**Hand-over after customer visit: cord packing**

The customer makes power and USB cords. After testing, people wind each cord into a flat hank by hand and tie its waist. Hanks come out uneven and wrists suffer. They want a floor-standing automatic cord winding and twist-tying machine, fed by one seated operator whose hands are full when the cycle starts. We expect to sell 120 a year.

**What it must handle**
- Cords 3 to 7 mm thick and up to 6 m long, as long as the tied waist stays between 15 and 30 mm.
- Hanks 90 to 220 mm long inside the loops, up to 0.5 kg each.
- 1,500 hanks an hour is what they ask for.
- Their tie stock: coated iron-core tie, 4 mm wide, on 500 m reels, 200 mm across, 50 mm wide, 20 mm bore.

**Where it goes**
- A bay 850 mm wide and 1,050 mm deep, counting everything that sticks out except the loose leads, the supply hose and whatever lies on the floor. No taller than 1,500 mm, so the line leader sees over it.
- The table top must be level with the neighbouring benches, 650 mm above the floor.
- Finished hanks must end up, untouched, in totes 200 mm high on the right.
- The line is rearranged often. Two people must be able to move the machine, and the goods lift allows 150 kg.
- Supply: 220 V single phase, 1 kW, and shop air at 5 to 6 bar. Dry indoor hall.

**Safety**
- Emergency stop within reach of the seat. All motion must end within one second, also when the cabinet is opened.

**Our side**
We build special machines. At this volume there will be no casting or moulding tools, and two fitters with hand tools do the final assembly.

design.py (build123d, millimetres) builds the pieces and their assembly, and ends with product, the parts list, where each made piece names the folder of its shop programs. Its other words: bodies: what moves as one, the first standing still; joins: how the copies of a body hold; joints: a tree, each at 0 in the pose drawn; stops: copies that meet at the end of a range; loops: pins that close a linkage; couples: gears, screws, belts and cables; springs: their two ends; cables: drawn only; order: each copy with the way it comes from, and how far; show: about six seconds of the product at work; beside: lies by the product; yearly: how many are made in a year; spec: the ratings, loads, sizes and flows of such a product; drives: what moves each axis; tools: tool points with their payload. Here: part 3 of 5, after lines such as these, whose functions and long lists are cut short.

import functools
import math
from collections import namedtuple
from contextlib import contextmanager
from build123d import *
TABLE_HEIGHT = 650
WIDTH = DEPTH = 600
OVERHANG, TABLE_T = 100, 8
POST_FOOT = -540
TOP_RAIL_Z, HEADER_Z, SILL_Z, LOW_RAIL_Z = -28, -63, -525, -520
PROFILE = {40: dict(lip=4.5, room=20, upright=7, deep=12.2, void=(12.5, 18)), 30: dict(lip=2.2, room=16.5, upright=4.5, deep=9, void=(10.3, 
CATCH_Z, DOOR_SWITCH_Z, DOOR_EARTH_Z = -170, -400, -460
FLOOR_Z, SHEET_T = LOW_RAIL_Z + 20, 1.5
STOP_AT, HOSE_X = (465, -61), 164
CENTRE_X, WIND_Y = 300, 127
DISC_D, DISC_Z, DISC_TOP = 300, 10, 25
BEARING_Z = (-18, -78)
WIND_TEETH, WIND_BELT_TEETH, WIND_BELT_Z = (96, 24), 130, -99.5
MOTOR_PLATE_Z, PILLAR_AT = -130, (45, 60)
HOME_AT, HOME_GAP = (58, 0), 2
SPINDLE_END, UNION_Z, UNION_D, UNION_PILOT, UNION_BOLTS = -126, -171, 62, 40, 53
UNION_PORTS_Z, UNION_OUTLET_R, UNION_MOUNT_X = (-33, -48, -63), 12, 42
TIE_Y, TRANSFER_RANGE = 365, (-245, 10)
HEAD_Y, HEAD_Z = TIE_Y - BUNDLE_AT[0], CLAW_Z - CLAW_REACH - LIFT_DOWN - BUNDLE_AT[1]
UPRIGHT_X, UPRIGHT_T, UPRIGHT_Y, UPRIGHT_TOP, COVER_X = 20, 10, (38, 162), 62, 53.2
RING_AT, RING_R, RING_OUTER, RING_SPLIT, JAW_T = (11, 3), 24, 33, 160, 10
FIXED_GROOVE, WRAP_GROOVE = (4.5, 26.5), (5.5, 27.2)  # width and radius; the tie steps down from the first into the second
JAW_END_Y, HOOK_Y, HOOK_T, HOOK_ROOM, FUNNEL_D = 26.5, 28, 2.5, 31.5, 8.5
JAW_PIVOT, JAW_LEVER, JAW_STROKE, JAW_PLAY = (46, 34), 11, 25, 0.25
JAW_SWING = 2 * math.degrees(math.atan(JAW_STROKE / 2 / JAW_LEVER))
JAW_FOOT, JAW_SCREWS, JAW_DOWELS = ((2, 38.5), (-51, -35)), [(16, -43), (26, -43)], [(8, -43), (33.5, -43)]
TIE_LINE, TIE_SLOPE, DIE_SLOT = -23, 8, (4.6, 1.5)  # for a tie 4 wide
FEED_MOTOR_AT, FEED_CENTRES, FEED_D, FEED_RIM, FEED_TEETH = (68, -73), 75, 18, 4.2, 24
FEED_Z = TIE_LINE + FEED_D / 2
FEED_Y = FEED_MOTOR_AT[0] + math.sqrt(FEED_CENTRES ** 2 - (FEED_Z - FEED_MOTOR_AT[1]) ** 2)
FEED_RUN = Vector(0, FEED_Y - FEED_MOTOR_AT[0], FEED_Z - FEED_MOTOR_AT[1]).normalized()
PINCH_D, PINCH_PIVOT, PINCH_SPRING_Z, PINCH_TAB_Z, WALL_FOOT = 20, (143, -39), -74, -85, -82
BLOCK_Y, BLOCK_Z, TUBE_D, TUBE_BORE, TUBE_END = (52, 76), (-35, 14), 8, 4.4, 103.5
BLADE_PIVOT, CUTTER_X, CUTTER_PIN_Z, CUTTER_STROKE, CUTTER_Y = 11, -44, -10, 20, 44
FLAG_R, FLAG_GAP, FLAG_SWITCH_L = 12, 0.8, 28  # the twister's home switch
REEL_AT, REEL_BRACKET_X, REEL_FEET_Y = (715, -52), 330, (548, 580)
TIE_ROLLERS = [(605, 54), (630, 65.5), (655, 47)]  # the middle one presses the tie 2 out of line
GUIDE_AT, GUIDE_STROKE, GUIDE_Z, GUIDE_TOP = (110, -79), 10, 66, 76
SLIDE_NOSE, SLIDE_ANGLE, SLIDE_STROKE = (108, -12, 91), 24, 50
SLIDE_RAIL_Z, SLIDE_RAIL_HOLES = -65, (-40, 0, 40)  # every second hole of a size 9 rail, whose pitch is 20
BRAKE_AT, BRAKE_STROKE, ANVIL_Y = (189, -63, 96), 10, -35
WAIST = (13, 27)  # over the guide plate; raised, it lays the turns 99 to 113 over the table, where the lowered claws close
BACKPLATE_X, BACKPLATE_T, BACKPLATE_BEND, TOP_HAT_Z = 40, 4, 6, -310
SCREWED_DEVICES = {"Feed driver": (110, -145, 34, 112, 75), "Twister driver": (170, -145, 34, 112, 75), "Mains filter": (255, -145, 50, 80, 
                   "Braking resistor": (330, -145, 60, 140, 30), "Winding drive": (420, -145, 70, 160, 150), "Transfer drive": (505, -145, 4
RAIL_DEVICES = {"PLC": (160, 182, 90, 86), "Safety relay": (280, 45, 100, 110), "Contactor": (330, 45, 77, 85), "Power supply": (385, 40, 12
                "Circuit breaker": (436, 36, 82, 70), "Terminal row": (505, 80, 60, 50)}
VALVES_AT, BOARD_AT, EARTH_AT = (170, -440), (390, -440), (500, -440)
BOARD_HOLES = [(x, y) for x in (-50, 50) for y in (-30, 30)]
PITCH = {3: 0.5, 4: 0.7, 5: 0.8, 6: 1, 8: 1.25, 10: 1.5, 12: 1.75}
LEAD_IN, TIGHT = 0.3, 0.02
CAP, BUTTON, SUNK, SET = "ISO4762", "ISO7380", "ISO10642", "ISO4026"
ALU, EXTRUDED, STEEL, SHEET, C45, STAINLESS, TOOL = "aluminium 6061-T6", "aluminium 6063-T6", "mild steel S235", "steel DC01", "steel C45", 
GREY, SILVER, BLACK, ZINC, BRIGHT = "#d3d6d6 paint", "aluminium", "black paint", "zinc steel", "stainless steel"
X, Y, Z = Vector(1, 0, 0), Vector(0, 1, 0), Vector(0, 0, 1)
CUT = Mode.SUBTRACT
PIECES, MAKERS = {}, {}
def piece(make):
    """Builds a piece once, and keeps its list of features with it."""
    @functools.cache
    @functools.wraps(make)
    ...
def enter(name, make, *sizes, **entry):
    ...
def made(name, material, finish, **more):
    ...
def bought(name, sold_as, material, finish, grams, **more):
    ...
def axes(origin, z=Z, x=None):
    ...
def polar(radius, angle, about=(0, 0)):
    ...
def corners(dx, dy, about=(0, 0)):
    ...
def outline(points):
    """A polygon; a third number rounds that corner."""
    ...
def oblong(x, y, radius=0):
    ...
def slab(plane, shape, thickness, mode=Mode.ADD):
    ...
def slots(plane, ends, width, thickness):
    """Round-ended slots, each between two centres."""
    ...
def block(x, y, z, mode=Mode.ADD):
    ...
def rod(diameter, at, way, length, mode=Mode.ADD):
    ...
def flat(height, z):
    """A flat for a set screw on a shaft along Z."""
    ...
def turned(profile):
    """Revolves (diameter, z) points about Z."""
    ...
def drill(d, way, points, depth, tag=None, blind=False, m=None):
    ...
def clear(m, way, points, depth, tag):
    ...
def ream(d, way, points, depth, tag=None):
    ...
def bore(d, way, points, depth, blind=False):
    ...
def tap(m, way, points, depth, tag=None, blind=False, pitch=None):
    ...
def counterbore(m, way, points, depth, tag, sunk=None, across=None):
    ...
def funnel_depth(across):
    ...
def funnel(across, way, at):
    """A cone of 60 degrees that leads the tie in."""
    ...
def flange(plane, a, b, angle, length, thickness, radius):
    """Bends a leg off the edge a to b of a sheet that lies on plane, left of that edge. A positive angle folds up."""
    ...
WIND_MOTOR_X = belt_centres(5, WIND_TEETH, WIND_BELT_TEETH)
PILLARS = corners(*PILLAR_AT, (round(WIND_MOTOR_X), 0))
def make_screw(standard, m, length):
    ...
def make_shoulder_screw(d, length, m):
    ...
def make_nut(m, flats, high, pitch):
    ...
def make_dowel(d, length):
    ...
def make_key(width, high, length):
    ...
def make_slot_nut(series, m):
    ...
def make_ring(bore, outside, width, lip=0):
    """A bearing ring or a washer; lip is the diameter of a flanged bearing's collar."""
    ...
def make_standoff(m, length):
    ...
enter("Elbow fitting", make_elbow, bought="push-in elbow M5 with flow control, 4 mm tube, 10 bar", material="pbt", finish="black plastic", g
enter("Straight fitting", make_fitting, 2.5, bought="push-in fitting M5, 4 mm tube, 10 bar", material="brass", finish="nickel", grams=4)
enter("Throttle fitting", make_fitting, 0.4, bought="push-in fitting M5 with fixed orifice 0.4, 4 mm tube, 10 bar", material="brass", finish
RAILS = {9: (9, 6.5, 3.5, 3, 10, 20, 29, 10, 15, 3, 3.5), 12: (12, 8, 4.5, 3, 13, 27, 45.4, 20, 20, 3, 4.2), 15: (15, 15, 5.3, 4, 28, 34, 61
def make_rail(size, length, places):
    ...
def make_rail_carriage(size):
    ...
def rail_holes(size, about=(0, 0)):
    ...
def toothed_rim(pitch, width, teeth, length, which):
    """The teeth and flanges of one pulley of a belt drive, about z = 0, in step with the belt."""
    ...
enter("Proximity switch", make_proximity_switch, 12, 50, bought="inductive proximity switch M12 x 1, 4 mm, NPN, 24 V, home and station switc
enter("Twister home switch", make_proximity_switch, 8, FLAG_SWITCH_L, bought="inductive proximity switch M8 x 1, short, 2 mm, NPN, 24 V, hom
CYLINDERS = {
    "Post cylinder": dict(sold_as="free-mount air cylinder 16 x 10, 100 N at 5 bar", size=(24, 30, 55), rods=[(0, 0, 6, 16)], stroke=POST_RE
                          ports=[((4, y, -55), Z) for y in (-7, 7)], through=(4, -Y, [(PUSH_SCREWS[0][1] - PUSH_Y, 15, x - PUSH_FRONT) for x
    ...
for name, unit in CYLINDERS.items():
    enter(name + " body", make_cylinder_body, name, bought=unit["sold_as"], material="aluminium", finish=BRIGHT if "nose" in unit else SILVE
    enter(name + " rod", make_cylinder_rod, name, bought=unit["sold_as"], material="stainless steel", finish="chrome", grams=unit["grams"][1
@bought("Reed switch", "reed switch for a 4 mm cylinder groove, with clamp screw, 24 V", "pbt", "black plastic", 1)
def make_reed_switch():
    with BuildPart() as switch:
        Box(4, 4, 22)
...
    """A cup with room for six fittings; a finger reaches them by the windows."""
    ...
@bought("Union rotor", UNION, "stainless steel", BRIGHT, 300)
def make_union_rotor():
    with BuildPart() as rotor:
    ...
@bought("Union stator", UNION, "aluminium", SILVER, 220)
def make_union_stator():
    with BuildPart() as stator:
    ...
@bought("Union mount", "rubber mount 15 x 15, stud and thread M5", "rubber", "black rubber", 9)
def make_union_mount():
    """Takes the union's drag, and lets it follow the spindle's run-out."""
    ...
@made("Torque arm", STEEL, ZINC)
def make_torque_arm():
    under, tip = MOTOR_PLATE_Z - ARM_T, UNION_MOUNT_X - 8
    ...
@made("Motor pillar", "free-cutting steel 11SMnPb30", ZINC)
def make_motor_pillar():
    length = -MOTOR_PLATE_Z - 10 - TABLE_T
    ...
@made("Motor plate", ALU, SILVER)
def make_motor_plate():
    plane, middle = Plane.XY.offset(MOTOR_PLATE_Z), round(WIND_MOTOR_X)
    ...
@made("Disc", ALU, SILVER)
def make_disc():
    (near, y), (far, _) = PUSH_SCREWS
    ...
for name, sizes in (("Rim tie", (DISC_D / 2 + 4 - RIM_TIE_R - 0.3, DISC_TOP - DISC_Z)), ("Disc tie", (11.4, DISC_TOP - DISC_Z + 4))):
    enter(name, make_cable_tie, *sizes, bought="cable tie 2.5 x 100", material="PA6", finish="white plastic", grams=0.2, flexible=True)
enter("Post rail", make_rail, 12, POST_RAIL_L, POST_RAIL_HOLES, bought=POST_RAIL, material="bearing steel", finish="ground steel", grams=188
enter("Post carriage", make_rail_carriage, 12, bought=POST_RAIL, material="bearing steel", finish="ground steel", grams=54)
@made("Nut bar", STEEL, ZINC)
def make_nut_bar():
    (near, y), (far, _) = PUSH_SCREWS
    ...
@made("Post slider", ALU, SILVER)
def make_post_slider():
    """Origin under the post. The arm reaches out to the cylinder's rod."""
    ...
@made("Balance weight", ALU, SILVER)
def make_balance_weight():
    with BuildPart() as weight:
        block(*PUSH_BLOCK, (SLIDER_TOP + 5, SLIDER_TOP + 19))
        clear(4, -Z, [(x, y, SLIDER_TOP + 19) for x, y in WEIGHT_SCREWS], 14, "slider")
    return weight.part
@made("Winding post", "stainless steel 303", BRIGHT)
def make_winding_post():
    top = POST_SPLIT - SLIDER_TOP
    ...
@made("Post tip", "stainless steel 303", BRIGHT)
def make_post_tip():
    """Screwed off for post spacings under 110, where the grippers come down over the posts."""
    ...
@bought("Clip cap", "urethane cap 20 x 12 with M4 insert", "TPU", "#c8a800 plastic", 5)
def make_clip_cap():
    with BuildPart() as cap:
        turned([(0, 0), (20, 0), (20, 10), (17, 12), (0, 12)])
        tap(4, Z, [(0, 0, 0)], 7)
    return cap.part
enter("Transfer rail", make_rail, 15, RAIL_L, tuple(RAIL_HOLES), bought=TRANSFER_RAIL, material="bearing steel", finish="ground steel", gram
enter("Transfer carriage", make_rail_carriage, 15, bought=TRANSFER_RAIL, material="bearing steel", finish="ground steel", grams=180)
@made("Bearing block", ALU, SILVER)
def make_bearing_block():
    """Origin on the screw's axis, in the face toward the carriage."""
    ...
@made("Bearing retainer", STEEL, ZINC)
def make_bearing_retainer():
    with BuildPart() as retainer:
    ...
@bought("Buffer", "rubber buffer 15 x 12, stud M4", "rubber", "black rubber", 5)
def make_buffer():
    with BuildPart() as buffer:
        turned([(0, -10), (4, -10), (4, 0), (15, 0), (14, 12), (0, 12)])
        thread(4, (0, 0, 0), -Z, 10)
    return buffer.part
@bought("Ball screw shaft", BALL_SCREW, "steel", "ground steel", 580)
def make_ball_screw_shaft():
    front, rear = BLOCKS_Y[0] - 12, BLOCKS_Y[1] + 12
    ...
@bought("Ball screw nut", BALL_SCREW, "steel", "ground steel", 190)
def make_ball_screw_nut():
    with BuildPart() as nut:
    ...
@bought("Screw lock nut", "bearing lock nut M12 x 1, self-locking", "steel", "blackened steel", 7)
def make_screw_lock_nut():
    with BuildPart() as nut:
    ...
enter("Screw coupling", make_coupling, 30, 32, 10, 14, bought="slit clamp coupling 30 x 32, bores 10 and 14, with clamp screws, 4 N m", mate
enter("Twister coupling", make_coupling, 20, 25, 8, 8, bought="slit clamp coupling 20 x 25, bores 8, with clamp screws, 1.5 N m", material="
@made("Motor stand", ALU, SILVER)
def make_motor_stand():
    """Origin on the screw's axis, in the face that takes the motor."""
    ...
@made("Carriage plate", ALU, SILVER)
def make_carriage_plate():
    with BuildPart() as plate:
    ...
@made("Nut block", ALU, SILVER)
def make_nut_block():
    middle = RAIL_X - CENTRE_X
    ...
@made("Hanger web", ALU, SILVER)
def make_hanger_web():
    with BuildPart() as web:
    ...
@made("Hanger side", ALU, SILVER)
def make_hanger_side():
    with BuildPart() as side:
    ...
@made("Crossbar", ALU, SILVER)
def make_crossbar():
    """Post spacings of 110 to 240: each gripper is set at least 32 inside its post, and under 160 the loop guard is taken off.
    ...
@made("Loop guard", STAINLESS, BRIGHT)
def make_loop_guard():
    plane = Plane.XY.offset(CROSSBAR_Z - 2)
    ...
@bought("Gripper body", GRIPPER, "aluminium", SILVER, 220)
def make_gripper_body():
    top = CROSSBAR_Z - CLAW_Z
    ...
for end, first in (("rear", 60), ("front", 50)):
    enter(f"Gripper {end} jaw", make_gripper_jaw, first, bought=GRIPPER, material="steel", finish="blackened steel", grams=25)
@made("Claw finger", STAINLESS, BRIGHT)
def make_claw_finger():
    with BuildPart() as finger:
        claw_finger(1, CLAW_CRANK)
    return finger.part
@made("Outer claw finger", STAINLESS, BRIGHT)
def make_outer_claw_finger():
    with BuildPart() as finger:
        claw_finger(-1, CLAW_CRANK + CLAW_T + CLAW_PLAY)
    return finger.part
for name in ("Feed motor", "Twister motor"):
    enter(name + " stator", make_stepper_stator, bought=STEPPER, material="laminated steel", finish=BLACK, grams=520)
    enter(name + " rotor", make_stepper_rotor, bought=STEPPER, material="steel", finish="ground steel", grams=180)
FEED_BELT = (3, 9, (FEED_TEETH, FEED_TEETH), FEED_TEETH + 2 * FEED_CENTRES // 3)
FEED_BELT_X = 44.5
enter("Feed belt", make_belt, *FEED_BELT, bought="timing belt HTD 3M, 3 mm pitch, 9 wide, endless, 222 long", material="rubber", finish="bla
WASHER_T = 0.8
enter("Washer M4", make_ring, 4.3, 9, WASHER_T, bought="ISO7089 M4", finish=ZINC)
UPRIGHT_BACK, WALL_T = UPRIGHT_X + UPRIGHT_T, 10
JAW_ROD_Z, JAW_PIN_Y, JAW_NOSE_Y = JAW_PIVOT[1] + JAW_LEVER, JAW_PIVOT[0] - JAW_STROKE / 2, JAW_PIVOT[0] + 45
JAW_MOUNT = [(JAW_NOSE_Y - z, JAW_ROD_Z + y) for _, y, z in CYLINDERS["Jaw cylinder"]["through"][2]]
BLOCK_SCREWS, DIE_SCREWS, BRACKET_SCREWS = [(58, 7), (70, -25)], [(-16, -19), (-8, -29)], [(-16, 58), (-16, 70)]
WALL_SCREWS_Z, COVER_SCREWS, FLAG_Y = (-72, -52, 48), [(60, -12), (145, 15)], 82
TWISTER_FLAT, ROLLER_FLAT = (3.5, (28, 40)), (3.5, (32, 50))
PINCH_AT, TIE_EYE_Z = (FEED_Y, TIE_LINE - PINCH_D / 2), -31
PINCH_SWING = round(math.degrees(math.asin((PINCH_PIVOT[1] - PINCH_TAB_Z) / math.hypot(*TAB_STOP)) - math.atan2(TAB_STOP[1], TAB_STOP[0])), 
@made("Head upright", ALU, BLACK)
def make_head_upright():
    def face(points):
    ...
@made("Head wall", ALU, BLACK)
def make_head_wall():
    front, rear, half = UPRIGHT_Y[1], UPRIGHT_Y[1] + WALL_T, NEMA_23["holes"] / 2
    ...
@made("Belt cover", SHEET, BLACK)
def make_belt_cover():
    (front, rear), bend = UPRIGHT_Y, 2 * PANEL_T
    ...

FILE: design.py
@made("Twister block", ALU, SILVER)
def make_twister_block():
    front, rear = BLOCK_Y
    with BuildPart() as housing:
        block((-22, UPRIGHT_X), BLOCK_Y, BLOCK_Z)
        bore(16 - TIGHT / 2, Y, [(0, front, 0)], rear - front)  # bearings F688
        ream(TUBE_D, -Y, [(0, rear, TIE_LINE)], rear - front)
        tap(4, Y, [(BLADE_PIVOT, front, TIE_LINE)], 9, blind=True)
        tap(3, Y, [(x, front, z) for x, z in DIE_SCREWS], 9, blind=True)
        tap(4, -X, [(UPRIGHT_X, y, z) for y, z in BLOCK_SCREWS], 8, blind=True)
        tap(4, -Z, [(x, y, BLOCK_Z[1]) for x, y in BRACKET_SCREWS], 10, blind=True)
        tap(4, X, [(-22, 70, TIE_LINE)], 18.6, "set")
    return housing.part


@made("Twister shaft", C45, "ground steel")
def make_twister_shaft():
    with BuildPart() as shaft:
        turned([(0, 28), (7, 28), (7.99, 28.5), (7.99, 48), (10.4, 48), (10.4, 51), (7.99, 51), (7.99, 140.5), (7, 141), (0, 141)])
        flat(*TWISTER_FLAT)
    return shaft.part


@made("Twister hook", "alloy steel 42CrMo4", "blackened steel")
def make_twister_hook():
    """An S of two crescents. The ends of the tie pass between them, 23 from the axis; as it turns, each crescent draws one in to the hub."""
    back, mouth, hub = ((-7, 9.5), 17), ((-11.5, 6), 15.5), 7.5
    with BuildPart() as hook:
        with BuildSketch(Plane.XY.offset(HOOK_Y)) as plate:
            with BuildSketch(mode=Mode.PRIVATE) as crescent:
                for (centre, radius), mode in ((back, Mode.ADD), (mouth, CUT)):
                    with Locations(centre):
                        Circle(radius, mode=mode)
                add(outline(oblong((-30, 30), (-30, -2))), mode=CUT)
                fillet(crescent.vertices().sort_by_distance((0, 0, 0))[-1], 0.7)
            with PolarLocations(0, 2):
                add(crescent.sketch)
            Circle(hub)
            fillet([corner for corner in plate.vertices() if abs(Vector(corner).length - hub) < 0.01], 2)
        extrude(amount=HOOK_T)
        rod(2 * hub - 1, (0, 0, HOOK_Y + HOOK_T), Z, 12 - HOOK_T)
        ream(8, -Z, [(0, 0, HOOK_Y + 12)], 12)
        tap(4, -X, [(hub - 0.5, 0, HOOK_Y + 7.5)], 4, "set")
    return hook.part


@made("Twister collar", C45, "blackened steel")
def make_twister_collar():
    """Its set screw stands out as the flag of the home switch."""
    with BuildPart() as collar:
        turned([(8.02, 77), (10.4, 77), (10.4, 79), (17, 79), (18, 79.5), (18, 91.5), (17, 92), (8.02, 92)])
        tap(4, -X, [(9, 0, FLAG_Y + 5)], 6, "set")
    return collar.part


def jaw_ring(start, end):
    """Part of the ring round the bundle, from one angle on to another."""
    with BuildSketch() as ring:
        with BuildLine():
            for r in (RING_R, RING_OUTER):
                ThreePointArc(*[polar(r, a, RING_AT) for a in (start, (start + end) / 2, end)])
            for a in (start, end):
                Line(polar(RING_R, a, RING_AT), polar(RING_OUTER, a, RING_AT))
        make_face()
    return ring.sketch


def tie_groove(width, radius):
    rod(2 * radius, (-width / 2, *RING_AT), X, width, CUT)


def blend(sketch, spots, radius):
    for spot in spots:
        fillet(sketch.vertices().sort_by_distance((*spot, 0))[0], radius)


@made("Fixed jaw", "alloy steel 42CrMo4", "nickel")
def make_fixed_jaw():
    """A funnel takes the tie from the die, and a straight groove leads it into the ring."""
    (toe, heel), (sole, instep), lip = *JAW_FOOT, RING_AT[1] - RING_R
    width, radius = FIXED_GROOVE
    with BuildPart() as jaw:
        with BuildSketch(Plane.YZ.offset(-JAW_T / 2)) as side:
            add(jaw_ring(RING_SPLIT + 0.5, 270))
            add(outline([(toe, 1 - RING_R), (toe, sole, 3), (heel, sole, 3), (heel, instep, 2), (JAW_END_Y, instep, 3), (JAW_END_Y, lip), (RING_AT[0], lip), (RING_AT[0], lip - 4)]))
            blend(side, [(toe, RING_AT[1] - RING_OUTER)], 5)
        extrude(amount=JAW_T)
        tie_groove(width, radius)
        block((-width / 2, width / 2), (RING_AT[0], JAW_END_Y), (RING_AT[1] - radius, lip), CUT)
        funnel(FUNNEL_D, -Y, (0, JAW_END_Y, TIE_LINE))
        slab(Plane.XY.offset(TIE_LINE), [(-FUNNEL_D / 2, JAW_END_Y), (0, JAW_END_Y - funnel_depth(FUNNEL_D)), (FUNNEL_D / 2, JAW_END_Y)], lip - TIE_LINE, CUT)  # open at the top
        clear(4, X, [(-JAW_T / 2, y, z) for y, z in JAW_SCREWS], JAW_T, "upright")
        ream(4, -X, [(JAW_T / 2, y, z) for y, z in JAW_DOWELS], JAW_T)
    return jaw.part


@made("Jaw spacer", ALU, SILVER)
def make_jaw_spacer():
    with BuildPart() as spacer:
        block((JAW_T / 2, UPRIGHT_X), *JAW_FOOT)
        clear(4, X, [(JAW_T / 2, y, z) for y, z in JAW_SCREWS + JAW_DOWELS], UPRIGHT_X - JAW_T / 2, None)
    return spacer.part


@made("Wrap jaw", "alloy steel 42CrMo4", "nickel")
def make_wrap_jaw():
    """Its groove runs on to 1.5 before the hook, and lets the tie go 25 over the hook's axis."""
    lean, (y, z), boss = 90 + JAW_SWING / 2, JAW_PIVOT, 6.5
    tail = [polar(r, lean, JAW_PIVOT) for r in (JAW_LEVER - 0.5, math.hypot(JAW_LEVER, JAW_STROKE / 2) + 0.5)]
    with BuildPart() as jaw:
        with BuildSketch(Plane.YZ.offset(-JAW_T / 2)) as side:
            add(jaw_ring(40, RING_SPLIT - 0.5))
            add(outline(oblong((JAW_END_Y, y), (0, z))), mode=CUT)
            add(outline([(JAW_END_Y, HOOK_ROOM - 4), (JAW_END_Y, HOOK_ROOM, 2), (y - 10, HOOK_ROOM, 6), (y - 3, z - boss, 5), (y + boss, z - boss, 6), (y + boss, z + 3, 6),
                         polar(7.5, lean - 45, tail[1]) + (6,), polar(RING_OUTER, 120, RING_AT), polar(RING_R + 4, 90, RING_AT)]))
        extrude(amount=JAW_T)
        tie_groove(*WRAP_GROOVE)
        slots(Plane.YZ.offset(-JAW_T / 2), [tail], 4.1, JAW_T)
        ream(8, X, [(-JAW_T / 2, *JAW_PIVOT)], JAW_T)
    return jaw.part


@made("Jaw sleeve", "brass C360", "brass")
def make_jaw_sleeve():
    with BuildPart() as sleeve:
        length = UPRIGHT_X - JAW_T / 2 - JAW_PLAY
        turned([(8.1, 0), (12, 0), (12, length), (8.1, length)])
    return sleeve.part


@made("Jaw clevis", "brass C360", "brass")
def make_jaw_clevis():
    """Origin on its pin."""
    fork = 16.5
    with BuildPart() as clevis:
        slab(Plane.XY.offset(-4), [(-10, -4), (-5.3, -4), (-5.3, fork, 2.5), (5.3, fork, 2.5), (5.3, -4), (10, -4), (10, 25), (-10, 25)], 8)
        ream(4 - TIGHT, X, [(-10, 0, 0)], 20)
        tap(5, -Y, [(0, 25, 0)], 25 - fork)
    return clevis.part


@made("Cylinder pad", ALU, BLACK)
def make_cylinder_pad():
    with BuildPart() as pad:
        block((12, UPRIGHT_X), (JAW_NOSE_Y, JAW_NOSE_Y + 70), (JAW_ROD_Z - 17, JAW_ROD_Z + 17))
        clear(4, X, [(12, y, z) for y, z in JAW_MOUNT], UPRIGHT_X - 12, None)
    return pad.part


@made("Cutter die", TOOL, "ground steel")
def make_cutter_die():
    """The fixed blade. Its slot keeps the tie level, and is left sharp in front."""
    front, reach = BLOCK_Y[0] - 6, (DIE_SLOT[0] - DIE_SLOT[1]) / 2
    with BuildPart() as die:
        slab(Plane.XZ.offset(-BLOCK_Y[0]), oblong((-21, 19.5), (BLOCK_Z[0], -12), 2), 6)
        slots(Plane.XZ.offset(-BLOCK_Y[0]), [((-reach, TIE_LINE), (reach, TIE_LINE))], DIE_SLOT[1], 6)
        funnel(DIE_FUNNEL, -Y, (0, BLOCK_Y[0], TIE_LINE))
        drill(5.2, Y, [(BLADE_PIVOT, front, TIE_LINE)], 6)
        counterbore(3, Y, [(x, front, z) for x, z in DIE_SCREWS], 6, "block", 3.4)
    return die.part


DIE_FUNNEL, BLADE_T, BLADE_EDGE, BEVEL_X, BEVEL_LAND = 5.5, 3.3, 1.3, (-16, -8), 0.4
CUTTER_PIN = (CUTTER_X - BLADE_PIVOT, CUTTER_PIN_Z - TIE_LINE)
BLADE_SWING = round(math.degrees(math.atan2(CUTTER_PIN[1], -CUTTER_PIN[0]) - math.atan2(CUTTER_PIN[1] - CUTTER_STROKE, -CUTTER_PIN[0])), 2)


@made("Cutter blade", TOOL, "ground steel")
def make_cutter_blade():
    """Origin on its pivot; the face at z = 0 runs on the die. At full stroke the edge is 1.1 or more past the slot."""
    lean = math.degrees(math.atan2(CUTTER_PIN[1], CUTTER_PIN[0]))
    ends = [polar(r, lean) for r in (-CUTTER_PIN[0] - 0.4, math.hypot(*CUTTER_PIN) + 0.4)]
    with BuildPart() as blade:
        slab(Plane.XY, [(6, -6, 4), (6, 8, 4), (-24, 11.5), polar(8, lean - 45, ends[1]) + (4,), polar(8, lean + 45, ends[1]) + (4,), (-26, BLADE_EDGE), (-6, BLADE_EDGE, 2), (-6, -6, 4)], BLADE_T)
        slots(Plane.XY, [ends], 5.1, BLADE_T)
        slab(Plane.YZ.offset(BEVEL_X[0]), [(BLADE_EDGE, BEVEL_LAND), (BLADE_EDGE + BLADE_T - BEVEL_LAND, BLADE_T), (BLADE_EDGE, BLADE_T)], BEVEL_X[1] - BEVEL_X[0], CUT)  # the cutting bevel
        ream(5, -Z, [(0, 0, BLADE_T)], BLADE_T)
    return blade.part


@bought("Cutter clevis", "clevis DIN 71752, 5 x 10, M5", "steel", ZINC, 9)
def make_cutter_clevis():
    with BuildPart() as clevis:
        block((-5, 5), (-5, 5), (-6, 20))
        block((-5, 5), (-2.55, 2.55), (-6, 10), CUT)
        rod(5, (0, -5, 0), Y, 10, CUT)
        tap(5, -Z, [(0, 0, 20)], 10)
    return clevis.part


@bought("Clevis pin", "clevis pin 5 x 12 with head and groove for an E-clip", "steel", ZINC, 2)
def make_clevis_pin():
    with BuildPart() as pin:
        turned([(0, -1), (7, -1), (7, 0), (4.97, 0), (4.97, 10.1), (4, 10.1), (4, 10.85), (4.97, 10.85), (4.97, 11.6), (4.2, 12), (0, 12)])
    return pin.part


@piece
def make_e_clip():
    with BuildPart() as clip:
        rod(9, (0, 0, 0), Z, 0.7)
        rod(4, (0, 0, 0), Z, 0.7, CUT)
        block((0, 5), (-1.67, 1.67), (0, 0.7), CUT)
    return clip.part


enter("E-clip", make_e_clip, bought="DIN6799 4")
enter("Wave washer", make_ring, 5.3, 11, 0.5, bought="DIN137 M5")  # presses the blade on the die; drawn flat


@made("Cutter bracket", ALU, SILVER)
def make_cutter_bracket():
    under = BLOCK_Z[1]
    with BuildPart() as bracket:
        slab(Plane.XY.offset(under), [(CUTTER_X - 10, CUTTER_Y - 8, 4), (CUTTER_X + 12, CUTTER_Y - 8), (-10, BLOCK_Y[0]), (-10, BLOCK_Y[1]), (-24, BLOCK_Y[1]), (CUTTER_X - 10, CUTTER_Y + 8)], 8)
        tap(10, -Z, [(CUTTER_X, CUTTER_Y, under + 8)], 8, pitch=1)
        clear(4, -Z, [(x, y, under + 8) for x, y in BRACKET_SCREWS], 8, "block")
    return bracket.part


TUBE_MOUTH = 7.4


@made("Tie tube", "stainless steel 303", BRIGHT)
def make_tie_tube():
    """Straight from the rollers' nip to the die, so that the tie takes no curl; the mouth is a cone of 60 degrees."""
    seat, cone = TUBE_D - 0.04, funnel_depth(TUBE_MOUTH - TUBE_BORE)
    with BuildPart() as tube:
        turned([(TUBE_BORE, BLOCK_Y[0]), (seat - 1, BLOCK_Y[0]), (seat, BLOCK_Y[0] + 0.5), (seat, BLOCK_Y[1] + 1), (TUBE_D, BLOCK_Y[1] + 1.5), (TUBE_D, TUBE_END),
                (TUBE_MOUTH, TUBE_END), (TUBE_BORE, TUBE_END - cone)])
    return tube.part


@made("Feed roller", C45, "blackened steel")
def make_feed_roller():
    """The rim is knurled, and runs between the flanges of the pinch roller."""
    half = FEED_RIM / 2
    with BuildPart() as roller:
        turned([(0, -half), (FEED_D, -half), (FEED_D, half), (10.4, half), (10.4, UPRIGHT_X - 1), (7.99, UPRIGHT_X - 1), (7.99, 49.5), (7, 50), (0, 50)])
        flat(*ROLLER_FLAT)
    return roller.part


@bought("Feed pulley", "timing pulley HTD 3M with stepped hub, 24 teeth, 9 mm belt, bore 8", "aluminium", SILVER, 16)
def make_feed_pulley():
    with BuildPart() as pulley:
        toothed_rim(*FEED_BELT, 0)
        rod(16, (0, 0, -6.5), -Z, 6)
        rod(10.4, (0, 0, -12.5), -Z, 1)
        rod(8.01, (0, 0, -13.5), Z, 22, CUT)
        tap(4, -X, [(8, 0, -9.5)], 5, "set")
    return pulley.part


@made("Pinch arm", ALU, SILVER)
def make_pinch_arm():
    """To thread the tie, a finger lifts the tab behind the wall with 30 N, until it meets the wall's foot."""
    (y, z), nose, tab, end = PINCH_PIVOT, PINCH_AT[0] - 8, PINCH_TAB_Z, PINCH_PIVOT[0] + 90
    with BuildPart() as arm:
        slab(Plane.YZ.offset(UPRIGHT_X - 11.9), [(nose, PINCH_AT[1] + 7, 5), (y + 7, z + 8, 6), (y + 7, tab, 3), (end - 48, tab, 6), (end - 28, tab + 18, 8), (end, tab + 18, 3), (end, tab + 10, 3),
                                                 (end - 25, tab + 10, 6), (end - 45, tab - 9, 8), (y - 7, tab - 9, 8), (y - 7, z - 8, 6), (nose, PINCH_AT[1] - 8, 5)], 11.8)
        ream(6, X, [(UPRIGHT_X - 11.9, y, z)], 11.8)
        tap(5, X, [(UPRIGHT_X - 11.9, *PINCH_AT)], 11.8)
        ream(5 - TIGHT, Y, [(14, y - 7, PINCH_SPRING_Z)], 14, "spring")  # a dowel centres the spring
    return arm.part


@bought("Pinch roller", "flanged urethane roller 20 x 12, track 4.6, with plain bearing, bore 6", "TPU", "#d8b878 plastic", 6)
def make_pinch_roller():
    half, rim = DIE_SLOT[0] / 2, PINCH_D + 3
    with BuildPart() as roller:
        turned([(6.02, -3.85), (rim, -3.85), (rim, -half), (PINCH_D, -half), (PINCH_D, half), (rim, half), (rim, 4), (11, 4), (11, 8.05), (6.02, 8.05)])
    return roller.part


SPRING = dict(wire=1.2, outer=8, active_coils=8, free_length=26, fitted_length=20)  # 8 N/mm: 58 N on the roller


@made("Pinch spring", "spring steel", "blackened steel")
def make_pinch_spring():
    with BuildPart() as spring:
        rod(SPRING["outer"], (0, 0, 0), Z, SPRING["fitted_length"])
        rod(SPRING["outer"] - 2 * SPRING["wire"], (0, 0, 0), Z, SPRING["fitted_length"], CUT)
    return spring.part


# ---------------------------------------------------------------- tie reel, behind the table


@made("Reel bracket", STEEL, ZINC)
def make_reel_bracket():
    plane, foot, (y, z) = Plane.YZ.offset(REEL_BRACKET_X), 8, REEL_AT
    front, rear = REEL_FEET_Y[0] - 11, REEL_FEET_Y[1] + 15
    with BuildPart() as bracket:
        slab(plane, [(front, foot), (DEPTH + 10, foot), (y - 20, z - 22, 12), (y + 22, z - 22, 12), (y + 22, z + 15, 12), (TIE_ROLLERS[2][0] + 10, 70, 10), (TIE_ROLLERS[1][0], 80, 20), (front, 40, 10)], 4)
        flange(plane, (front, foot), (rear, foot), 90, 40, 4, 4)
        clear(6, -Z, [(REEL_BRACKET_X + 32, y, 4) for y in REEL_FEET_Y], 4, "table")
        clear(8, -X, [(REEL_BRACKET_X + 4, *REEL_AT)], 4, "axle")
        tap(6, X, [(REEL_BRACKET_X, y, z) for y, z in TIE_ROLLERS], 4)
    return bracket.part


@made("Reel axle", ALU, SILVER)
def make_reel_axle():
    with BuildPart() as axle:
        turned([(0, 0), (39, 0), (40, 0.5), (40, 4), (19.9, 4), (19.9, 71), (18, 72), (0, 72)])
        tap(8, Z, [(0, 0, 0)], 20, blind=True)
    return axle.part


@made("Reel collar", ALU, SILVER)
def make_reel_collar():
    with BuildPart() as collar:
        turned([(21, 0), (39, 0), (40, 0.5), (40, 11.5), (39, 12), (20, 12), (20, 0.5)])
        tap(5, -X, [(20, 0, 6)], 11, "set")
    return collar.part


@bought("Tie reel", "reel of coated iron-core twist tie, 4 mm, 500 m", "PP", "black plastic", 1500)
def make_tie_reel():
    with BuildPart() as reel:
        turned([(20.2, 0), (200, 0), (200, 3), (190, 3), (190, 47), (200, 47), (200, 50), (20.2, 50)])
    return reel.part


enter("Drag washer", make_ring, 20.5, 40, 3, bought="felt washer 20 x 40 x 3", material="felt", finish="grey felt", grams=1)


@made("Tie roller", "acetal (POM)", "white plastic")
def make_tie_roller():
    with BuildPart() as roller:
        turned([(8.2, 0.1), (20, 0.1), (20, 27), (16, 27), (16, 33), (20, 33), (20, 39.9), (8.2, 39.9)])
    return roller.part


# ---------------------------------------------------------------- cord guide

SLIDE_WAY = Vector(*polar(1, SLIDE_ANGLE), 0)
SLIDE = Plane(SLIDE_NOSE, x_dir=Z.cross(SLIDE_WAY), z_dir=SLIDE_WAY)
SLIDE_RAIL = "profile rail and carriage miniature 9, standard, 110 long, 1.86 kN"
SLIDE_CARRIAGE_Z, TAIL_ROLLER_Z, TAIL_ROLLER_L = -100, 60, 30
enter("Slide rail", make_rail, 9, 110, SLIDE_RAIL_HOLES, bought=SLIDE_RAIL, material="bearing steel", finish="ground steel", grams=42)
enter("Slide carriage", make_rail_carriage, 9, bought=SLIDE_RAIL, material="bearing steel", finish="ground steel", grams=16)


@made("Guide plate", ALU, SILVER)
def make_guide_plate():
    def under_slide(x, z):
        return tuple(SLIDE.from_local_coords((x, 0, z)))[:2]

    thick = GUIDE_TOP - GUIDE_Z
    with BuildPart() as plate:
        slab(Plane.XY.offset(GUIDE_Z), [(59, -OVERHANG), (206, -OVERHANG), (206, -25, 8), (114, -25, 6), under_slide(14, 0), under_slide(14, -110), under_slide(-14, -110)], thick)
        counterbore(5, -Z, [(x, y, GUIDE_TOP) for x, y in corners(17, 12, GUIDE_AT)], thick, "lift")
        counterbore(5, Z, [(*under_slide(0, z), GUIDE_Z) for z in (-8, -100)], thick, "slide", 6)
        clear(4, Z, [(BRAKE_AT[0] + x, BRAKE_AT[1] - 17, GUIDE_Z) for x in (-12, 12)], thick, "brake")
        clear(5, Z, [(BRAKE_AT[0], ANVIL_Y, GUIDE_Z)], thick, "anvil")
    return plate.part


@made("Slide bar", ALU, SILVER)
def make_slide_bar():
    with BuildPart() as bar:
        block((-12, 12), (25, 30), (SLIDE_CARRIAGE_Z - 12, 24))
        clear(3, -Y, [(x, 30, z) for z, x in rail_holes(9, (SLIDE_CARRIAGE_Z, 0))], 5, "carriage")
        clear(3, -Y, [(x, 30, 18) for x in (-5, 5)], 5, "yoke")
    return bar.part


@made("Slide yoke", ALU, SILVER)
def make_slide_yoke():
    with BuildPart() as yoke:
        slab(Plane.YZ.offset(-10), [(25, 12), (25, 24), (-15, 24, 5), (-15, TAIL_ROLLER_Z + 8), (-25, TAIL_ROLLER_Z + 8), (-25, 12)], 20)
        tap(5, Z, [(0, 0, 12)], 12)
        tap(3, -Y, [(x, 25, 18) for x in (-5, 5)], 8, blind=True)
        tap(5, Y, [(0, -25, TAIL_ROLLER_Z)], 10)
    return yoke.part


@made("Tail roller", "stainless steel 303", BRIGHT)
def make_tail_roller():
    """Its waist is level with the guide post's: it draws the braked tail taut before the claws close."""
    with BuildPart() as roller:
        turned([(6.05, 0.1), (18, 0.1), (18, WAIST[0] - 1), (13, WAIST[0] - 1), (13, WAIST[1]), (18, WAIST[1]), (18, TAIL_ROLLER_L - 0.1), (6.05, TAIL_ROLLER_L - 0.1)])
    return roller.part


@made("Guide post", "stainless steel 303", BRIGHT)
def make_guide_post():
    """The cord runs round its waist, where the brake pad meets it."""
    with BuildPart() as post:
        turned([(0, 0), (20, 0), (20, WAIST[0]), (12, WAIST[0]), (12, WAIST[1]), (18, WAIST[1]), (18, WAIST[1] + 2), (14, WAIST[1] + 4), (0, WAIST[1] + 4)])
        tap(5, Z, [(0, 0, 0)], 12, blind=True)
    return post.part


@bought("Brake pad", "urethane pad 12 x 6 with M5 insert", "TPU", "black plastic", 2)
def make_brake_pad():
    with BuildPart() as pad:
        turned([(0, 0), (12, 0), (12, 5), (10, 6), (0, 6)])
        tap(5, Z, [(0, 0, 0)], 5)
    return pad.part


# ---------------------------------------------------------------- assembly, in the order of the work

Copy = namedtuple("Copy", "name place features body")
TABLE = Pos(0, 0, TABLE_HEIGHT)
TURN, HEAD, CARRIAGE = TABLE * Pos(CENTRE_X, WIND_Y), TABLE * Pos(CENTRE_X, HEAD_Y, HEAD_Z), TABLE * Pos(CENTRE_X, TIE_Y)
ON_BACKPLATE, SLIDE_AT = TABLE * BACKPLATE.location * Pos(0, 0, BACKPLATE_T), TABLE * SLIDE.location
PLACES, BODIES, PROFILES, TUBE_ENDS = {}, {"frame": []}, [], {}
JOINS, JOINTS, STOPS, COUPLES, LOOPS, SPRINGS, DRIVES, ORDER = [], [], [], [], [], [], [], []
BENCH = [ORDER]  # the lists of steps of the groups in hand
SCREW_NAMES = {CAP: "Cap screw", BUTTON: "Button screw", SUNK: "Countersunk screw", SET: "Set screw"}


def frame(origin, z=Z, x=None):
    return axes(origin, z, x).location


def numbers(vector):
    return [round(v, 4) + 0.0 for v in vector]


def way_of(place, way=Z):
    return (place * Pos(way)).position - place.position


def step(names, way, travel):
    """way: where they come from, a list of straight moves from their place outward, or how they are formed in place."""
    if isinstance(way, list):
        return {"put": names, "path": [numbers(move) for move in way]}
    return {"put": names, **({"in_place": way} if isinstance(way, str) else {"from": numbers(way), "travel": travel} if way else {})}

def copy_of(name, place, body):
    make, sizes = MAKERS[name]
    PLACES.setdefault(name, []).append(place)
    copy = Copy(f"{name}-{len(PLACES[name])}", place, make(*sizes).features, body)
    BODIES.setdefault(body, []).append(copy.name)
    return copy


def put_unit(parts, way=None, travel=40):
    """Copies that go in together, each as name, place and body."""
    copies = [copy_of(*part) for part in parts]
    BENCH[-1].append(step([copy.name for copy in copies], way, travel))
    return copies


def put(name, place, way=None, travel=40, body="frame"):
    return put_unit([(name, place, body)], way, travel)[0]


@contextmanager
def group(name, way, travel):
    """Built aside, then put in as one."""
    BENCH.append([])
    yield
    steps = BENCH.pop()
    BENCH[-1] += [{"group": name, "steps": steps}, step(["@" + name], way, travel)]


def join(a, b, how):
    JOINS.append([a.name, b.name, how])


def tagged(copy, tag):
    """The mouth of each hole with that tag, z pointing out of it, and the hole."""
    return [(copy.place * frame(hole["at"], -hole["way"]), hole) for hole in copy.features if hole.get("tag") == tag]


def screw_kind(standard, m, length):
    return enter(f"{SCREW_NAMES[standard]} M{m}x{length}", make_screw, standard, m, length, bought=f"{standard} M{m}x{length}", finish="blackened steel" if standard in (CAP, SET) else ZINC)


def screws(copy, tag, standard, length, above=0, body=None, path=None):
    """A screw in each hole with that tag; above is how far its head bears over the hole's mouth."""
    ways = {}
    for mouth, hole in tagged(copy, tag):
        kind = screw_kind(standard, hole["m"], length)
        ways.setdefault(tuple(numbers(way_of(mouth))), []).append((kind, mouth * Pos(0, 0, above - hole.get("sunk", 0)), body or copy.body))
    return [screw for way, parts in ways.items() for screw in put_unit(parts, path or way, length + 10)]


def rail_screws(size, length, shifts, track, *carriages):
    """The carriages are pushed aside for the screws that they cover."""
    along, hidden = way_of(track.place, X), []
    for copy in screws(track, "seat", CAP, length):
        if any(abs((copy.place.position - carriage.place.position).dot(along)) < RAILS[size][6] / 2 + 5 for carriage in carriages):
            BENCH[-1][-1]["put"].remove(copy.name)
            hidden.append(copy.name)
    BENCH[-1].append({**BENCH[-1][-1], "put": hidden, "aside": {carriage.name: numbers(along * shift) for carriage, shift in zip(carriages, shifts)}})


def nut_kind(m):
    return enter(f"Thin nut M{m}", make_nut, m, *{4: (7, 2.2), 5: (8, 2.5)}[m], PITCH[m], bought=f"ISO4035 M{m}", finish=ZINC)


def full_nut(m, place):
    kind = enter(f"Nut M{m}", make_nut, m, *{4: (7, 3.2), 6: (10, 5.2), 12: (18, 10.8)}[m], PITCH[m], bought=f"ISO4032 M{m}", finish=ZINC)
    return put(kind, place, way_of(place), 20)


def earth_stud(sheet):
    """A screw through a sheet, with a lug and a nut on the inside; the lug points up."""
    screws(sheet, "earth", BUTTON, 6)
    for mouth, hole in tagged(sheet, "earth"):
        inward = way_of(mouth, -Z)
        lug = put("Earth lug", frame(mouth.position + inward * hole["depth"], inward, Z.cross(inward)), inward, 20)
        full_nut(4, lug.place * Pos(0, 0, 1))


def shoulder_screw(d, length, m, place, body="frame"):
    kind = enter(f"Shoulder screw {d}x{length}", make_shoulder_screw, d, length, m, bought=f"shoulder screw {d} x {length}, M{m}, with thread lock", material="steel", finish="blackened steel", grams=round(d * d * (length + 15) / 150))
    return put(kind, place, way_of(place), length + 20, body)


def dowel(d, length, place, body):
    return put(enter(f"Dowel {d}x{length}", make_dowel, d, length, bought=f"ISO2338 {d}x{length}"), place, way_of(place, -Z), length + 10, body)


def key(width, high, length, place, body):
    kind = enter(f"Key {width}x{high}x{length}", make_key, width, high, length, bought=f"parallel key DIN 6885 A {width} x {high} x {length}", material="steel", finish="steel", grams=round(width * high * length / 130))
    return put(kind, place, way_of(place), 12, body)


def standoff(m, length, place, body="frame"):
    kind = enter(f"Standoff M{m}x{length}", make_standoff, m, length, bought=f"hexagon standoff M{m} x {length}, male and female", material="brass", finish="nickel", grams=round(m * length / 14))
    return put(kind, place, way_of(place), 20, body)


def bearing(code, place, way, housing, body):
    """Both rings; the outer one is pressed into the housing, but for the 6001 under its retainer. Gives the inner one."""
    bore, between, outside, width, lip, grams = {"6206": (30, 40.4, 62, 16, 0, 200), "6001": (12, 17.1, 28, 8, 0, 22), "F688": (8, 10.6, 16, 5, 18, 4)}[code]
    sold = dict(bought=f"ball bearing {code}-{'ZZ' if lip else '2RS'}, {bore} x {outside} x {width}", material="bearing steel", finish="ground steel")
    inner, outer = put_unit([(enter(f"Bearing {code} inner ring", make_ring, bore, between, width, grams=0.3 * grams, **sold), place, body),
                             (enter(f"Bearing {code} outer ring", make_ring, between + 0.06, outside, width, lip, grams=0.7 * grams, **sold), place, housing.body)], way, 130 if bore > 20 else 25)
    if code != "6001":
        join(outer, housing, "press")
    return inner


def profile(name, place, way=None, travel=40, body="frame"):
    copy = put(name, place, way, travel, body)
    PROFILES.append((copy, next(f for f in copy.features if f["kind"] == "profile"), BENCH[-1], BENCH[-1][-1]))
    return copy


def rail(name, place, way, travel, body="frame"):
    """The screws in its ends slide along the grooves of the posts."""
    with group(f"{name.lower()} {len(PLACES.get(name, ())) + 1}", way, travel):
        screws(copy := profile(name, place, body=body), "end", BUTTON, 20, PROFILE[40 if body == "frame" else 30]["lip"])
    return copy


def into_grooves(copy, standard, lengths, tag="groove", under=0):
    """Screws and their slot nuts; the nuts were slid in when their profile came. lengths: for each series."""
    ways = {}
    for mouth, hole in tagged(copy, tag):
        face = mouth * Pos(0, 0, -hole["depth"] - under)
        for host, size, steps, own in PROFILES:
            x, y, z = (host.place.inverse() * face * Pos(0, 0, -3)).position
            if abs(x) < size["series"] * size["cells"] / 2 and abs(y) < size["series"] / 2 and 0 < z < size["length"]:
                series, m, along = size["series"], hole["m"], way_of(host.place)
                kind = enter(f"Slot nut {series} M{m}", make_slot_nut, series, m, bought=f"T-slot nut for profile {series}, slot 8, M{m}", material="steel", finish=ZINC, grams=13 if series == 40 else 5)
                nut = copy_of(kind, frame((face * Pos(0, 0, -PROFILE[series]["lip"])).position, way_of(face), along), host.body)
                if "nuts" not in size or host.name not in size["nuts"]:
                    steps.insert(steps.index(own) + 1, size.setdefault("nuts", {}).setdefault(host.name, step([], along, size["length"] + 20)))
                size["nuts"][host.name]["put"].append(nut.name)
                ways.setdefault(tuple(numbers(way_of(mouth))), []).append((screw_kind(standard, m, lengths[series]), mouth * Pos(0, 0, -hole.get("sunk", 0)), copy.body))
    for way, parts in ways.items():
        put_unit(parts, way, 30)


def joint(name, kind, on, place, limits=None, **more):
    """The body of that name moves about or along the z of place."""
    JOINTS.append({"name": name, "type": kind, "on": on, "moves": name, "at": numbers(place.position), "axis": numbers(way_of(place)), **({"range": list(limits)} if limits else {}), **more})


def stop(name, at, a, b):
    STOPS.append({"joint": name, "at": at, "between": [a.name, b.name]})


def drive(name, fixed, moving, rated, peak, speed):
    DRIVES.append({"joint": name, "by": [fixed.name, moving.name], "rated": rated, "peak": peak, "speed": speed})


def cylinder(name, place, on, moves, force, speed, out=0, way=None, travel=40):
    """A cylinder with its joint and drive; out is how far its rod stands out as drawn."""
    body, moving = put_unit([(name + " body", place, on), (name + " rod", place * Pos(0, 0, out), moves)], way, travel)
    limits = (-out, CYLINDERS[name]["stroke"] - out)
    joint(moves, "slide", on, place, limits)
    for end in limits:
        stop(moves, end, body, moving)
    drive(moves, body, moving, force, round(1.2 * force), speed)  # within what the weaker stroke gives at 5 and at 6 bar
    return body, moving


def motor(name, place, body, way=None, travel=50):
    stator, rotor = put_unit([(name + " stator", place, "frame"), (name + " rotor", place, body)], way, travel)
    return stator, rotor


def fittings(name, copy, aims, straight="Straight fitting"):
    """A fitting in each port: an elbow turned toward its aim, or a straight one. Notes where each tube ends."""
    ends = TUBE_ENDS[name] = []
    for (mouth, _), aim in zip(tagged(copy, "port"), aims):
        out = way_of(mouth)
        place = frame(mouth.position, out, aim and (aim - out * aim.dot(out)).normalized())
        put("Elbow fitting" if aim else straight, place, out, 10, copy.body)
        ends.append([tuple((TABLE.inverse() * place * Pos((reach + 4, 0, 9.5) if aim else (0, 0, reach))).position) for reach in (8, 28)])


def switch(place, clamped):
    """A proximity switch and its lock nut, which lies clamped below its face."""
    put("Proximity switch", place, -Z, 60)
    put(enter("Switch nut", make_nut, 12, 17, 4, 1, bought="lock nut M12 x 1", material="brass", finish="nickel", grams=4), place * Pos(0, 0, -clamped), Z, 50)


def reed_switches(copy, places):
    for spot in places:
        join(put("Reed switch", copy.place * Pos(spot), way_of(copy.place, Y if spot[0] == 0 else X), 10, copy.body), copy, "clamp")  # its own clamp screw is not drawn


def across(y, z):
    return TABLE * frame((40, y, z), X)


def along(x, z):
    return TABLE * frame((x, 40, z), Y)


def fit_cabinet():
    """The lower rails slide up between the posts, the upper ones down. Gives the door's catch."""
    profile("Corner post", TABLE * Pos(20, 20, POST_FOOT))
    rail("Light rail", across(20, SILL_Z), -Z, 50)
    rail("Side rail", along(20, LOW_RAIL_Z), -Z, 60)
    profile("Wide post", TABLE * Pos(WIDTH - 40, 20, POST_FOOT), Z, 50)
    profile("Corner post", TABLE * Pos(20, DEPTH - 20, POST_FOOT), Z, 60)
    rail("Light rail", across(DEPTH - 20, SILL_Z), -Z, 50)
    rail("Side rail", along(WIDTH - 20, LOW_RAIL_Z), -Z, 60)
    profile("Wide post", TABLE * Pos(WIDTH - 40, DEPTH - 20, POST_FOOT), Z, 60)
    for k, (x, y) in enumerate(((0, 0), (WIDTH, 0), (WIDTH, DEPTH), (0, DEPTH))):
        plate = put("Castor plate", TABLE * Pos(x, y, POST_FOOT) * Rot(0, 0, 90 * k), -Z)
        into_grooves(plate, SUNK, {40: 20, 30: 18})
        stem = Pos((plate.place * Pos(55, 55, -10)).position)
        put_unit([("Castor fork", stem, "frame"), ("Castor wheel", stem * frame((0, 28, -62.5), X), "frame")], -Z, 35)
        full_nut(12, stem * Pos(0, 0, 10))
    into_grooves(floor := put("Floor plate", TABLE * Pos(0, 0, FLOOR_Z), Z, 520), BUTTON, {40: 12})
    for mouth, _ in tagged(floor, "gland"):
        put("Cable gland", mouth, -Z, 20)
        put(enter("Gland nut", make_nut, 16, 20, 5, 1.5, bought="lock nut M16 x 1.5", material="pa6", finish="black plastic", grams=1), mouth * Pos(0, 0, -SHEET_T - 5), Z, 20)
    rail("Light rail", across(20, HEADER_Z), Z, 90)
    front = rail("Front rail", across(20, TOP_RAIL_Z), Z, 60)
    join(put("Cable sleeve", TABLE * frame((STOP_AT[0], 0, TOP_RAIL_Z), Y), -Y, 50), front, "press")
    rail("Rear rail", across(DEPTH - 20, TOP_RAIL_Z), Z, 60)
    for x in (20, WIDTH - 20):
        rail("Side rail", along(x, TOP_RAIL_Z), Z, 60)
    into_grooves(catch := put("Door catch", TABLE * Pos(540, 40, CATCH_Z), Y), BUTTON, {40: 16})
    into_grooves(put("Door switch", TABLE * Pos(540, 40, DOOR_SWITCH_Z), Y), CAP, {40: 16})
    return catch


def fit_electrics():
    with group("electrics", X, 60):
        backplate = put("Backplate", TABLE)
        for name, (y, z, *_) in SCREWED_DEVICES.items():
            screws(put(name, ON_BACKPLATE * Pos(y, z), X), "foot", BUTTON, 8)
        screws(top_hat := put("Top-hat rail", ON_BACKPLATE * Pos(0, TOP_HAT_Z), X), "foot", BUTTON, 6)
        for name, (y, *_) in RAIL_DEVICES.items():
            join(put(name, ON_BACKPLATE * Pos(y, TOP_HAT_Z), X), top_hat, "snap")
        screws(put_unit([("Cabinet valve " + part, ON_BACKPLATE * Pos(VALVES_AT), "frame") for part in ("manifold", "coils")], X)[0], "foot", CAP, 12)
        for y, z in BOARD_HOLES:
            standoff(3, 10, ON_BACKPLATE * Pos(BOARD_AT) * Pos(y, z))
        screws(put("Valve board", ON_BACKPLATE * Pos(*BOARD_AT, 10), X), "standoff", BUTTON, 6)
        screws(put("Earth bar", ON_BACKPLATE * Pos(EARTH_AT), X), "foot", BUTTON, 12)
    into_grooves(backplate, BUTTON, {40: 14})
    into_grooves(backplate, BUTTON, {40: 16}, "floor", SHEET_T)

def fit_spindle():
    screws(housing := put("Spindle housing", TURN, -Z), "table", CAP, 20)
    upper = bearing("6206", TURN * Pos(0, 0, BEARING_Z[0]), Z, housing, "turntable")
    spindle = put("Spindle", TURN, Z, 150, "turntable")
    put("Spindle sleeve", TURN, -Z, 130, "turntable")
    for ring in (upper, bearing("6206", TURN * Pos(0, 0, BEARING_Z[1]), -Z, housing, "turntable")):
        join(ring, spindle, "press")  # seats k5
    key(8, 7, 25, TURN * frame((11, 0, -94.5), X, Z), "turntable")
    with group("spindle pulley", -Z, 70):
        screws(large := put("Spindle pulley", TURN * Pos(0, 0, WIND_BELT_Z), body="turntable"), "flag", CAP, 10)
    put("Spindle nut", TURN * Pos(0, 0, -122), -Z, 20, "turntable")
    put("Union carrier", TURN, -Z, 20, "turntable")
    for x, y in PILLARS:
        put("Motor pillar", TURN * Pos(x, y, MOTOR_PLATE_Z + 10), -Z, 20)
    with group("winding motor", -Z, 60):
        plate, shaft = put("Motor plate", TURN), TURN * Pos(WIND_MOTOR_X, 0, MOTOR_PLATE_Z)
        stator, rotor = motor("Winding motor", shaft, "winding rotor", -Z)
        screws(stator, "flange", CAP, 16)
        key(6, 6, 20, shaft * frame((6, 0, 24), X, Z), "winding rotor")
        screws(small := put("Motor pulley", TURN * Pos(WIND_MOTOR_X, 0, WIND_BELT_Z), Z, 50, "winding rotor"), "set", SET, 6, -1.5)
    screws(plate, "pillar", CAP, 25)
    belt = put("Winding belt", TURN * Pos(0, 0, WIND_BELT_Z), "wound")  # an endless belt, looped over its pulleys
    with group("torque arm", -Z, 40):
        arm = put("Torque arm", TURN)
        standoff(5, MOUNT_POST, tagged(arm, "mount")[0][0])
        put("Union mount", TURN * Pos(UNION_MOUNT_X, 0, UNION_Z + UNION_LUG), -Z, 20)
        switch(TURN * Pos(*HOME_AT, HOME_Z), HOME_Z - MOTOR_PLATE_Z)
    screws(arm, "plate", BUTTON, 12)
    with group("union", -Z, 40):  # its six tubes are plugged in on the bench, and pushed up the spindle as it goes on
        still, turning = put_unit([("Union stator", TURN * Pos(0, 0, UNION_Z), "frame"), ("Union rotor", TURN * Pos(0, 0, UNION_Z), "turntable")])
        fittings("union", turning, [None] * 6)
    screws(turning, "carrier", CAP, 16)
    screws(still, "mount", CAP, 12)
    joint("turntable", "hinge", "frame", TURN * frame((0, 0, DISC_TOP), -Z))
    joint("winding rotor", "hinge", "frame", shaft * Rot(180, 0, 0))
    COUPLES.append({"follows": "winding rotor", "drive": "turntable", "between": [small.name, large.name], "belt": belt.name})
    drive("turntable", stator, rotor, 9.3, 27, 3600)


def fit_tie_feed(upright):
    """Gives the pinch arm."""
    feed, feed_axis = HEAD * frame((UPRIGHT_X, *FEED_MOTOR_AT), X, FEED_RUN), HEAD * frame((0, FEED_Y, FEED_Z), X, FEED_RUN)
    stator, rotor = put_unit([("Feed motor stator", HEAD * frame((UPRIGHT_X, *FEED_MOTOR_AT), X), "frame"), ("Feed motor rotor", feed, "feed rotor")], -X, 50)
    screws(stator, "flange", CAP, 20)
    for seat, _ in tagged(upright, "motor"):  # tightened once the belt is on and taut
        put("Washer M4", seat, X, 20)
        full_nut(4, seat * Pos(0, 0, WASHER_T))
    for x, way in ((UPRIGHT_X - 1, X), (UPRIGHT_BACK + 1, -X)):
        bearing("F688", HEAD * frame((x, FEED_Y, FEED_Z), way), -way, upright, "tie feed")
    roller = put("Feed roller", feed_axis, -X, 60, "tie feed")
    pulleys = [put("Feed pulley", HEAD * frame((FEED_BELT_X, *at), X, FEED_RUN), X, 30, body) for at, body in ((FEED_MOTOR_AT, "feed rotor"), ((FEED_Y, FEED_Z), "tie feed"))]
    for pulley in pulleys:
        screws(pulley, "set", SET, 4, -0.5)
    belt = put("Feed belt", pulleys[0].place, "wound")  # an endless belt, slid on with its pulleys
    joint("tie feed", "hinge", "frame", feed_axis * Rot(180, 0, 0))
    joint("feed rotor", "hinge", "frame", feed * Rot(180, 0, 0))
    COUPLES.append({"follows": "feed rotor", "drive": "tie feed", "between": [pulley.name for pulley in pulleys], "belt": belt.name})
    drive("tie feed", stator, rotor, 0.5, 0.8, 5100)

    with group("pinch arm", -Z, 30):
        arm, tyre = put("Pinch arm", HEAD, body="pinch arm"), put("Pinch roller", HEAD * frame((0, *PINCH_AT), X), -X, 20, "pinch roller")
        shoulder_screw(6, 12, 5, HEAD * frame((UPRIGHT_X - 23.9, *PINCH_AT), -X), "pinch arm")
        join(dowel(5, 20, tagged(arm, "spring")[0][0] * Rot(180, 0, 0), "pinch arm"), arm, "press")
    shoulder_screw(6, 12, 5, HEAD * frame((UPRIGHT_X - 12, *PINCH_PIVOT), -X))
    joint("pinch arm", "hinge", "frame", HEAD * frame((14, *PINCH_PIVOT), X), (0, PINCH_SWING))
    joint("pinch roller", "hinge", "pinch arm", tyre.place)
    COUPLES.append({"follows": "pinch roller", "drive": "tie feed", "between": [tyre.name, roller.name], "friction": True})  # in use the tie runs between them
    stop("pinch arm", 0, tyre, roller)
    return arm


def fit_twister(upright, arm):
    twist = HEAD * frame((0, 0, 0), Y, Z)
    with group("twister", -X, 40):
        housing = put("Twister block", HEAD)
        for y, way in ((BLOCK_Y[0] - 1, Y), (BLOCK_Y[1] + 1, -Y)):
            bearing("F688", HEAD * frame((0, y, 0), way), -way, housing, "twister")
        screws(put("Cutter die", HEAD, -Y), "block", CAP, 10)
        blade = put("Cutter blade", HEAD * frame((BLADE_PIVOT, BLOCK_Y[0] - 6, TIE_LINE), -Y), -Y, 20, "cutter blade")
        put("Wave washer", blade.place * Pos(0, 0, BLADE_T), -Y, 20)
        shoulder_screw(5, 10, 4, HEAD * frame((BLADE_PIVOT, BLOCK_Y[0] - 10, TIE_LINE), -Y))
        spinner = put("Twister shaft", twist, -Y, 120, "twister")
        screws(put("Twister collar", HEAD * frame((0, 0, 0), Y), Y, 80, "twister"), "set", SET, 8, FLAG_R - 9)
        screws(put("Twister hook", twist, -Y, 20, "twister"), "set", SET, 4, 0.5)
        put("Tie tube", HEAD * frame((0, 0, TIE_LINE), Y), Y, 35)
        screws(housing, "set", SET, 8, -10)
        with group("cutter cylinder", Z, 40):
            bracket, pin_at = put("Cutter bracket", HEAD), HEAD * Pos(CUTTER_X, CUTTER_Y, CUTTER_PIN_Z)
            body, _ = cylinder("Cutter cylinder", HEAD * frame((CUTTER_X, CUTTER_Y, BLOCK_Z[1] + 8), -Z, -X), "frame", "cutter", 75, 300, way=Z)
            put(nut_kind(5), pin_at * Pos(0, 0, 20), -Z, 15, "cutter")
            put("Cutter clevis", pin_at, -Z, 15, "cutter")
            fittings("cutter", body, (None, None))
        screws(bracket, "block", CAP, 16)
        pin = put("Clevis pin", pin_at * frame((0, -5, 0), Y, X), -Y, 20, "cutter")
        join(put("E-clip", pin.place * Pos(0, 0, 10.1), -X, 10, "cutter"), pin, "snap")
    screws(upright, "block", CAP, 16)
    joint("cutter blade", "hinge", "frame", blade.place, (0, BLADE_SWING))
    LOOPS.append({"between": ["cutter blade", "cutter"], "at": numbers(pin_at.position), "axis": [0, 1, 0], "type": "slot", "along": numbers(Vector(CUTTER_PIN[0], 0, CUTTER_PIN[1]).normalized())})
    put("Twister home switch", HEAD * frame((FLAG_R + FLAG_GAP, FLAG_Y + 5, 0), -X), X)
    put(enter("Small switch nut", make_nut, 8, 13, 4, 1, bought="lock nut M8 x 1", material="brass", finish="nickel", grams=3), HEAD * frame((UPRIGHT_BACK, FLAG_Y + 5, 0), X), X, 20)
    coupling = put("Twister coupling", twist * Pos(0, 0, 129), Y, 30, "twister")
    spring = put("Pinch spring", HEAD * frame((14, PINCH_PIVOT[0] + 7, PINCH_SPRING_Z), Y), [Y * 10, X * -60])
    SPRINGS.append({"copy": spring.name, "from": ["frame", numbers((spring.place * Pos(0, 0, SPRING["fitted_length"])).position)], "to": ["pinch arm", numbers(spring.place.position)]})
    screws(wall := put("Head wall", HEAD, [Y * 12, Z * 160]), "upright", CAP, 20)
    stop("pinch arm", PINCH_SWING, arm, wall)
    stator, rotor = motor("Twister motor", HEAD * frame((0, UPRIGHT_Y[1] + WALL_T, 0), -Y), "twister", Y)
    screws(stator, "flange", CAP, 12)
    for shaft in (spinner, rotor):
        join(coupling, shaft, "clamp")  # its own clamp screws are not drawn
    joint("twister", "hinge", "frame", twist * Pos(0, 0, 30))
    drive("twister", stator, rotor, 0.5, 0.8, 3600)


def fit_jaw_cylinder():
    put("Cylinder pad", HEAD, -X)
    pin_at = HEAD * Pos(0, JAW_PIN_Y, JAW_ROD_Z)
    with group("jaw cylinder", Z, 50):
        body, _ = cylinder("Jaw cylinder", HEAD * frame((0, JAW_NOSE_Y, JAW_ROD_Z), -Y), "frame", "jaw", 75, 200, JAW_STROKE)
        put(nut_kind(5), pin_at * frame((0, 25, 0), Y), -Y, 20, "jaw")  # jams against the clevis
        clevis = put("Jaw clevis", pin_at, -Y, 20, "jaw")
    screws(body, "mount", CAP, 40)
    fittings("jaw", body, (Y - Z, -Z))
    join(dowel(4, 20, pin_at * frame((-10, 0, 0), X), "jaw"), clevis, "press")
    joint("wrap jaw", "hinge", "frame", HEAD * frame((0, *JAW_PIVOT), -X), (0, JAW_SWING))
    LOOPS.append({"between": ["wrap jaw", "jaw"], "at": numbers(pin_at.position), "axis": [1, 0, 0], "type": "slot", "along": numbers((0, *polar(1, 90 + JAW_SWING / 2)))})


def fit_tying_head():
    upright = put("Head upright", HEAD)
    arm = fit_tie_feed(upright)
    for y, z in JAW_DOWELS:
        join(dowel(4, 35, HEAD * frame((UPRIGHT_BACK, y, z), -X), "frame"), upright, "press")
    put("Jaw spacer", HEAD, -X, 40)
    screws(put("Fixed jaw", HEAD, -X, 40), "upright", CAP, 35)
    put("Jaw sleeve", HEAD * frame((JAW_T / 2 + JAW_PLAY, *JAW_PIVOT), X), Z)
    put("Wrap jaw", HEAD * Pos(JAW_PLAY / 2, 0, 0), Z, 60, "wrap jaw")
    shoulder_screw(8, 25, 6, HEAD * frame((UPRIGHT_X - 25, *JAW_PIVOT), -X))
    fit_twister(upright, arm)
    fit_jaw_cylinder()
    for y, z in COVER_SCREWS:
        standoff(4, 22, HEAD * frame((UPRIGHT_BACK, y, z), X))
    screws(put("Belt cover", HEAD, X), "upright", BUTTON, 8)


def fit_reel():
    with group("reel", Y, 100):
        bracket, reel_axis = put("Reel bracket", TABLE), TABLE * frame((REEL_BRACKET_X, *REEL_AT), -X)
        put("Reel axle", reel_axis, -X)
        screws(bracket, "axle", CAP, 20)
        put("Drag washer", reel_axis * Pos(0, 0, 4), -X, 80)
        reel = put("Tie reel", reel_axis * Pos(0, 0, 7), -X, 80, "tie reel")
        washer = put("Drag washer", reel_axis * Pos(0, 0, 56.7), -X, 30)
        screws(put("Reel collar", reel_axis * Pos(0, 0, 59.7), -X, 30), "set", SET, 10, -0.05)
        joint("tie reel", "hinge", "frame", reel.place, holds_by=[washer.name, reel.name])
        for k, (y, z) in enumerate(TIE_ROLLERS, 1):
            place = TABLE * frame((REEL_BRACKET_X, y, z), -X)
            put("Tie roller", place, -X, 20, f"tie roller {k}")
            shoulder_screw(8, 40, 6, place * Pos(0, 0, 40))
            full_nut(6, TABLE * frame((REEL_BRACKET_X + 4, y, z), X))
            joint(f"tie roller {k}", "hinge", "frame", place)
    screws(bracket, "table", CAP, 10)
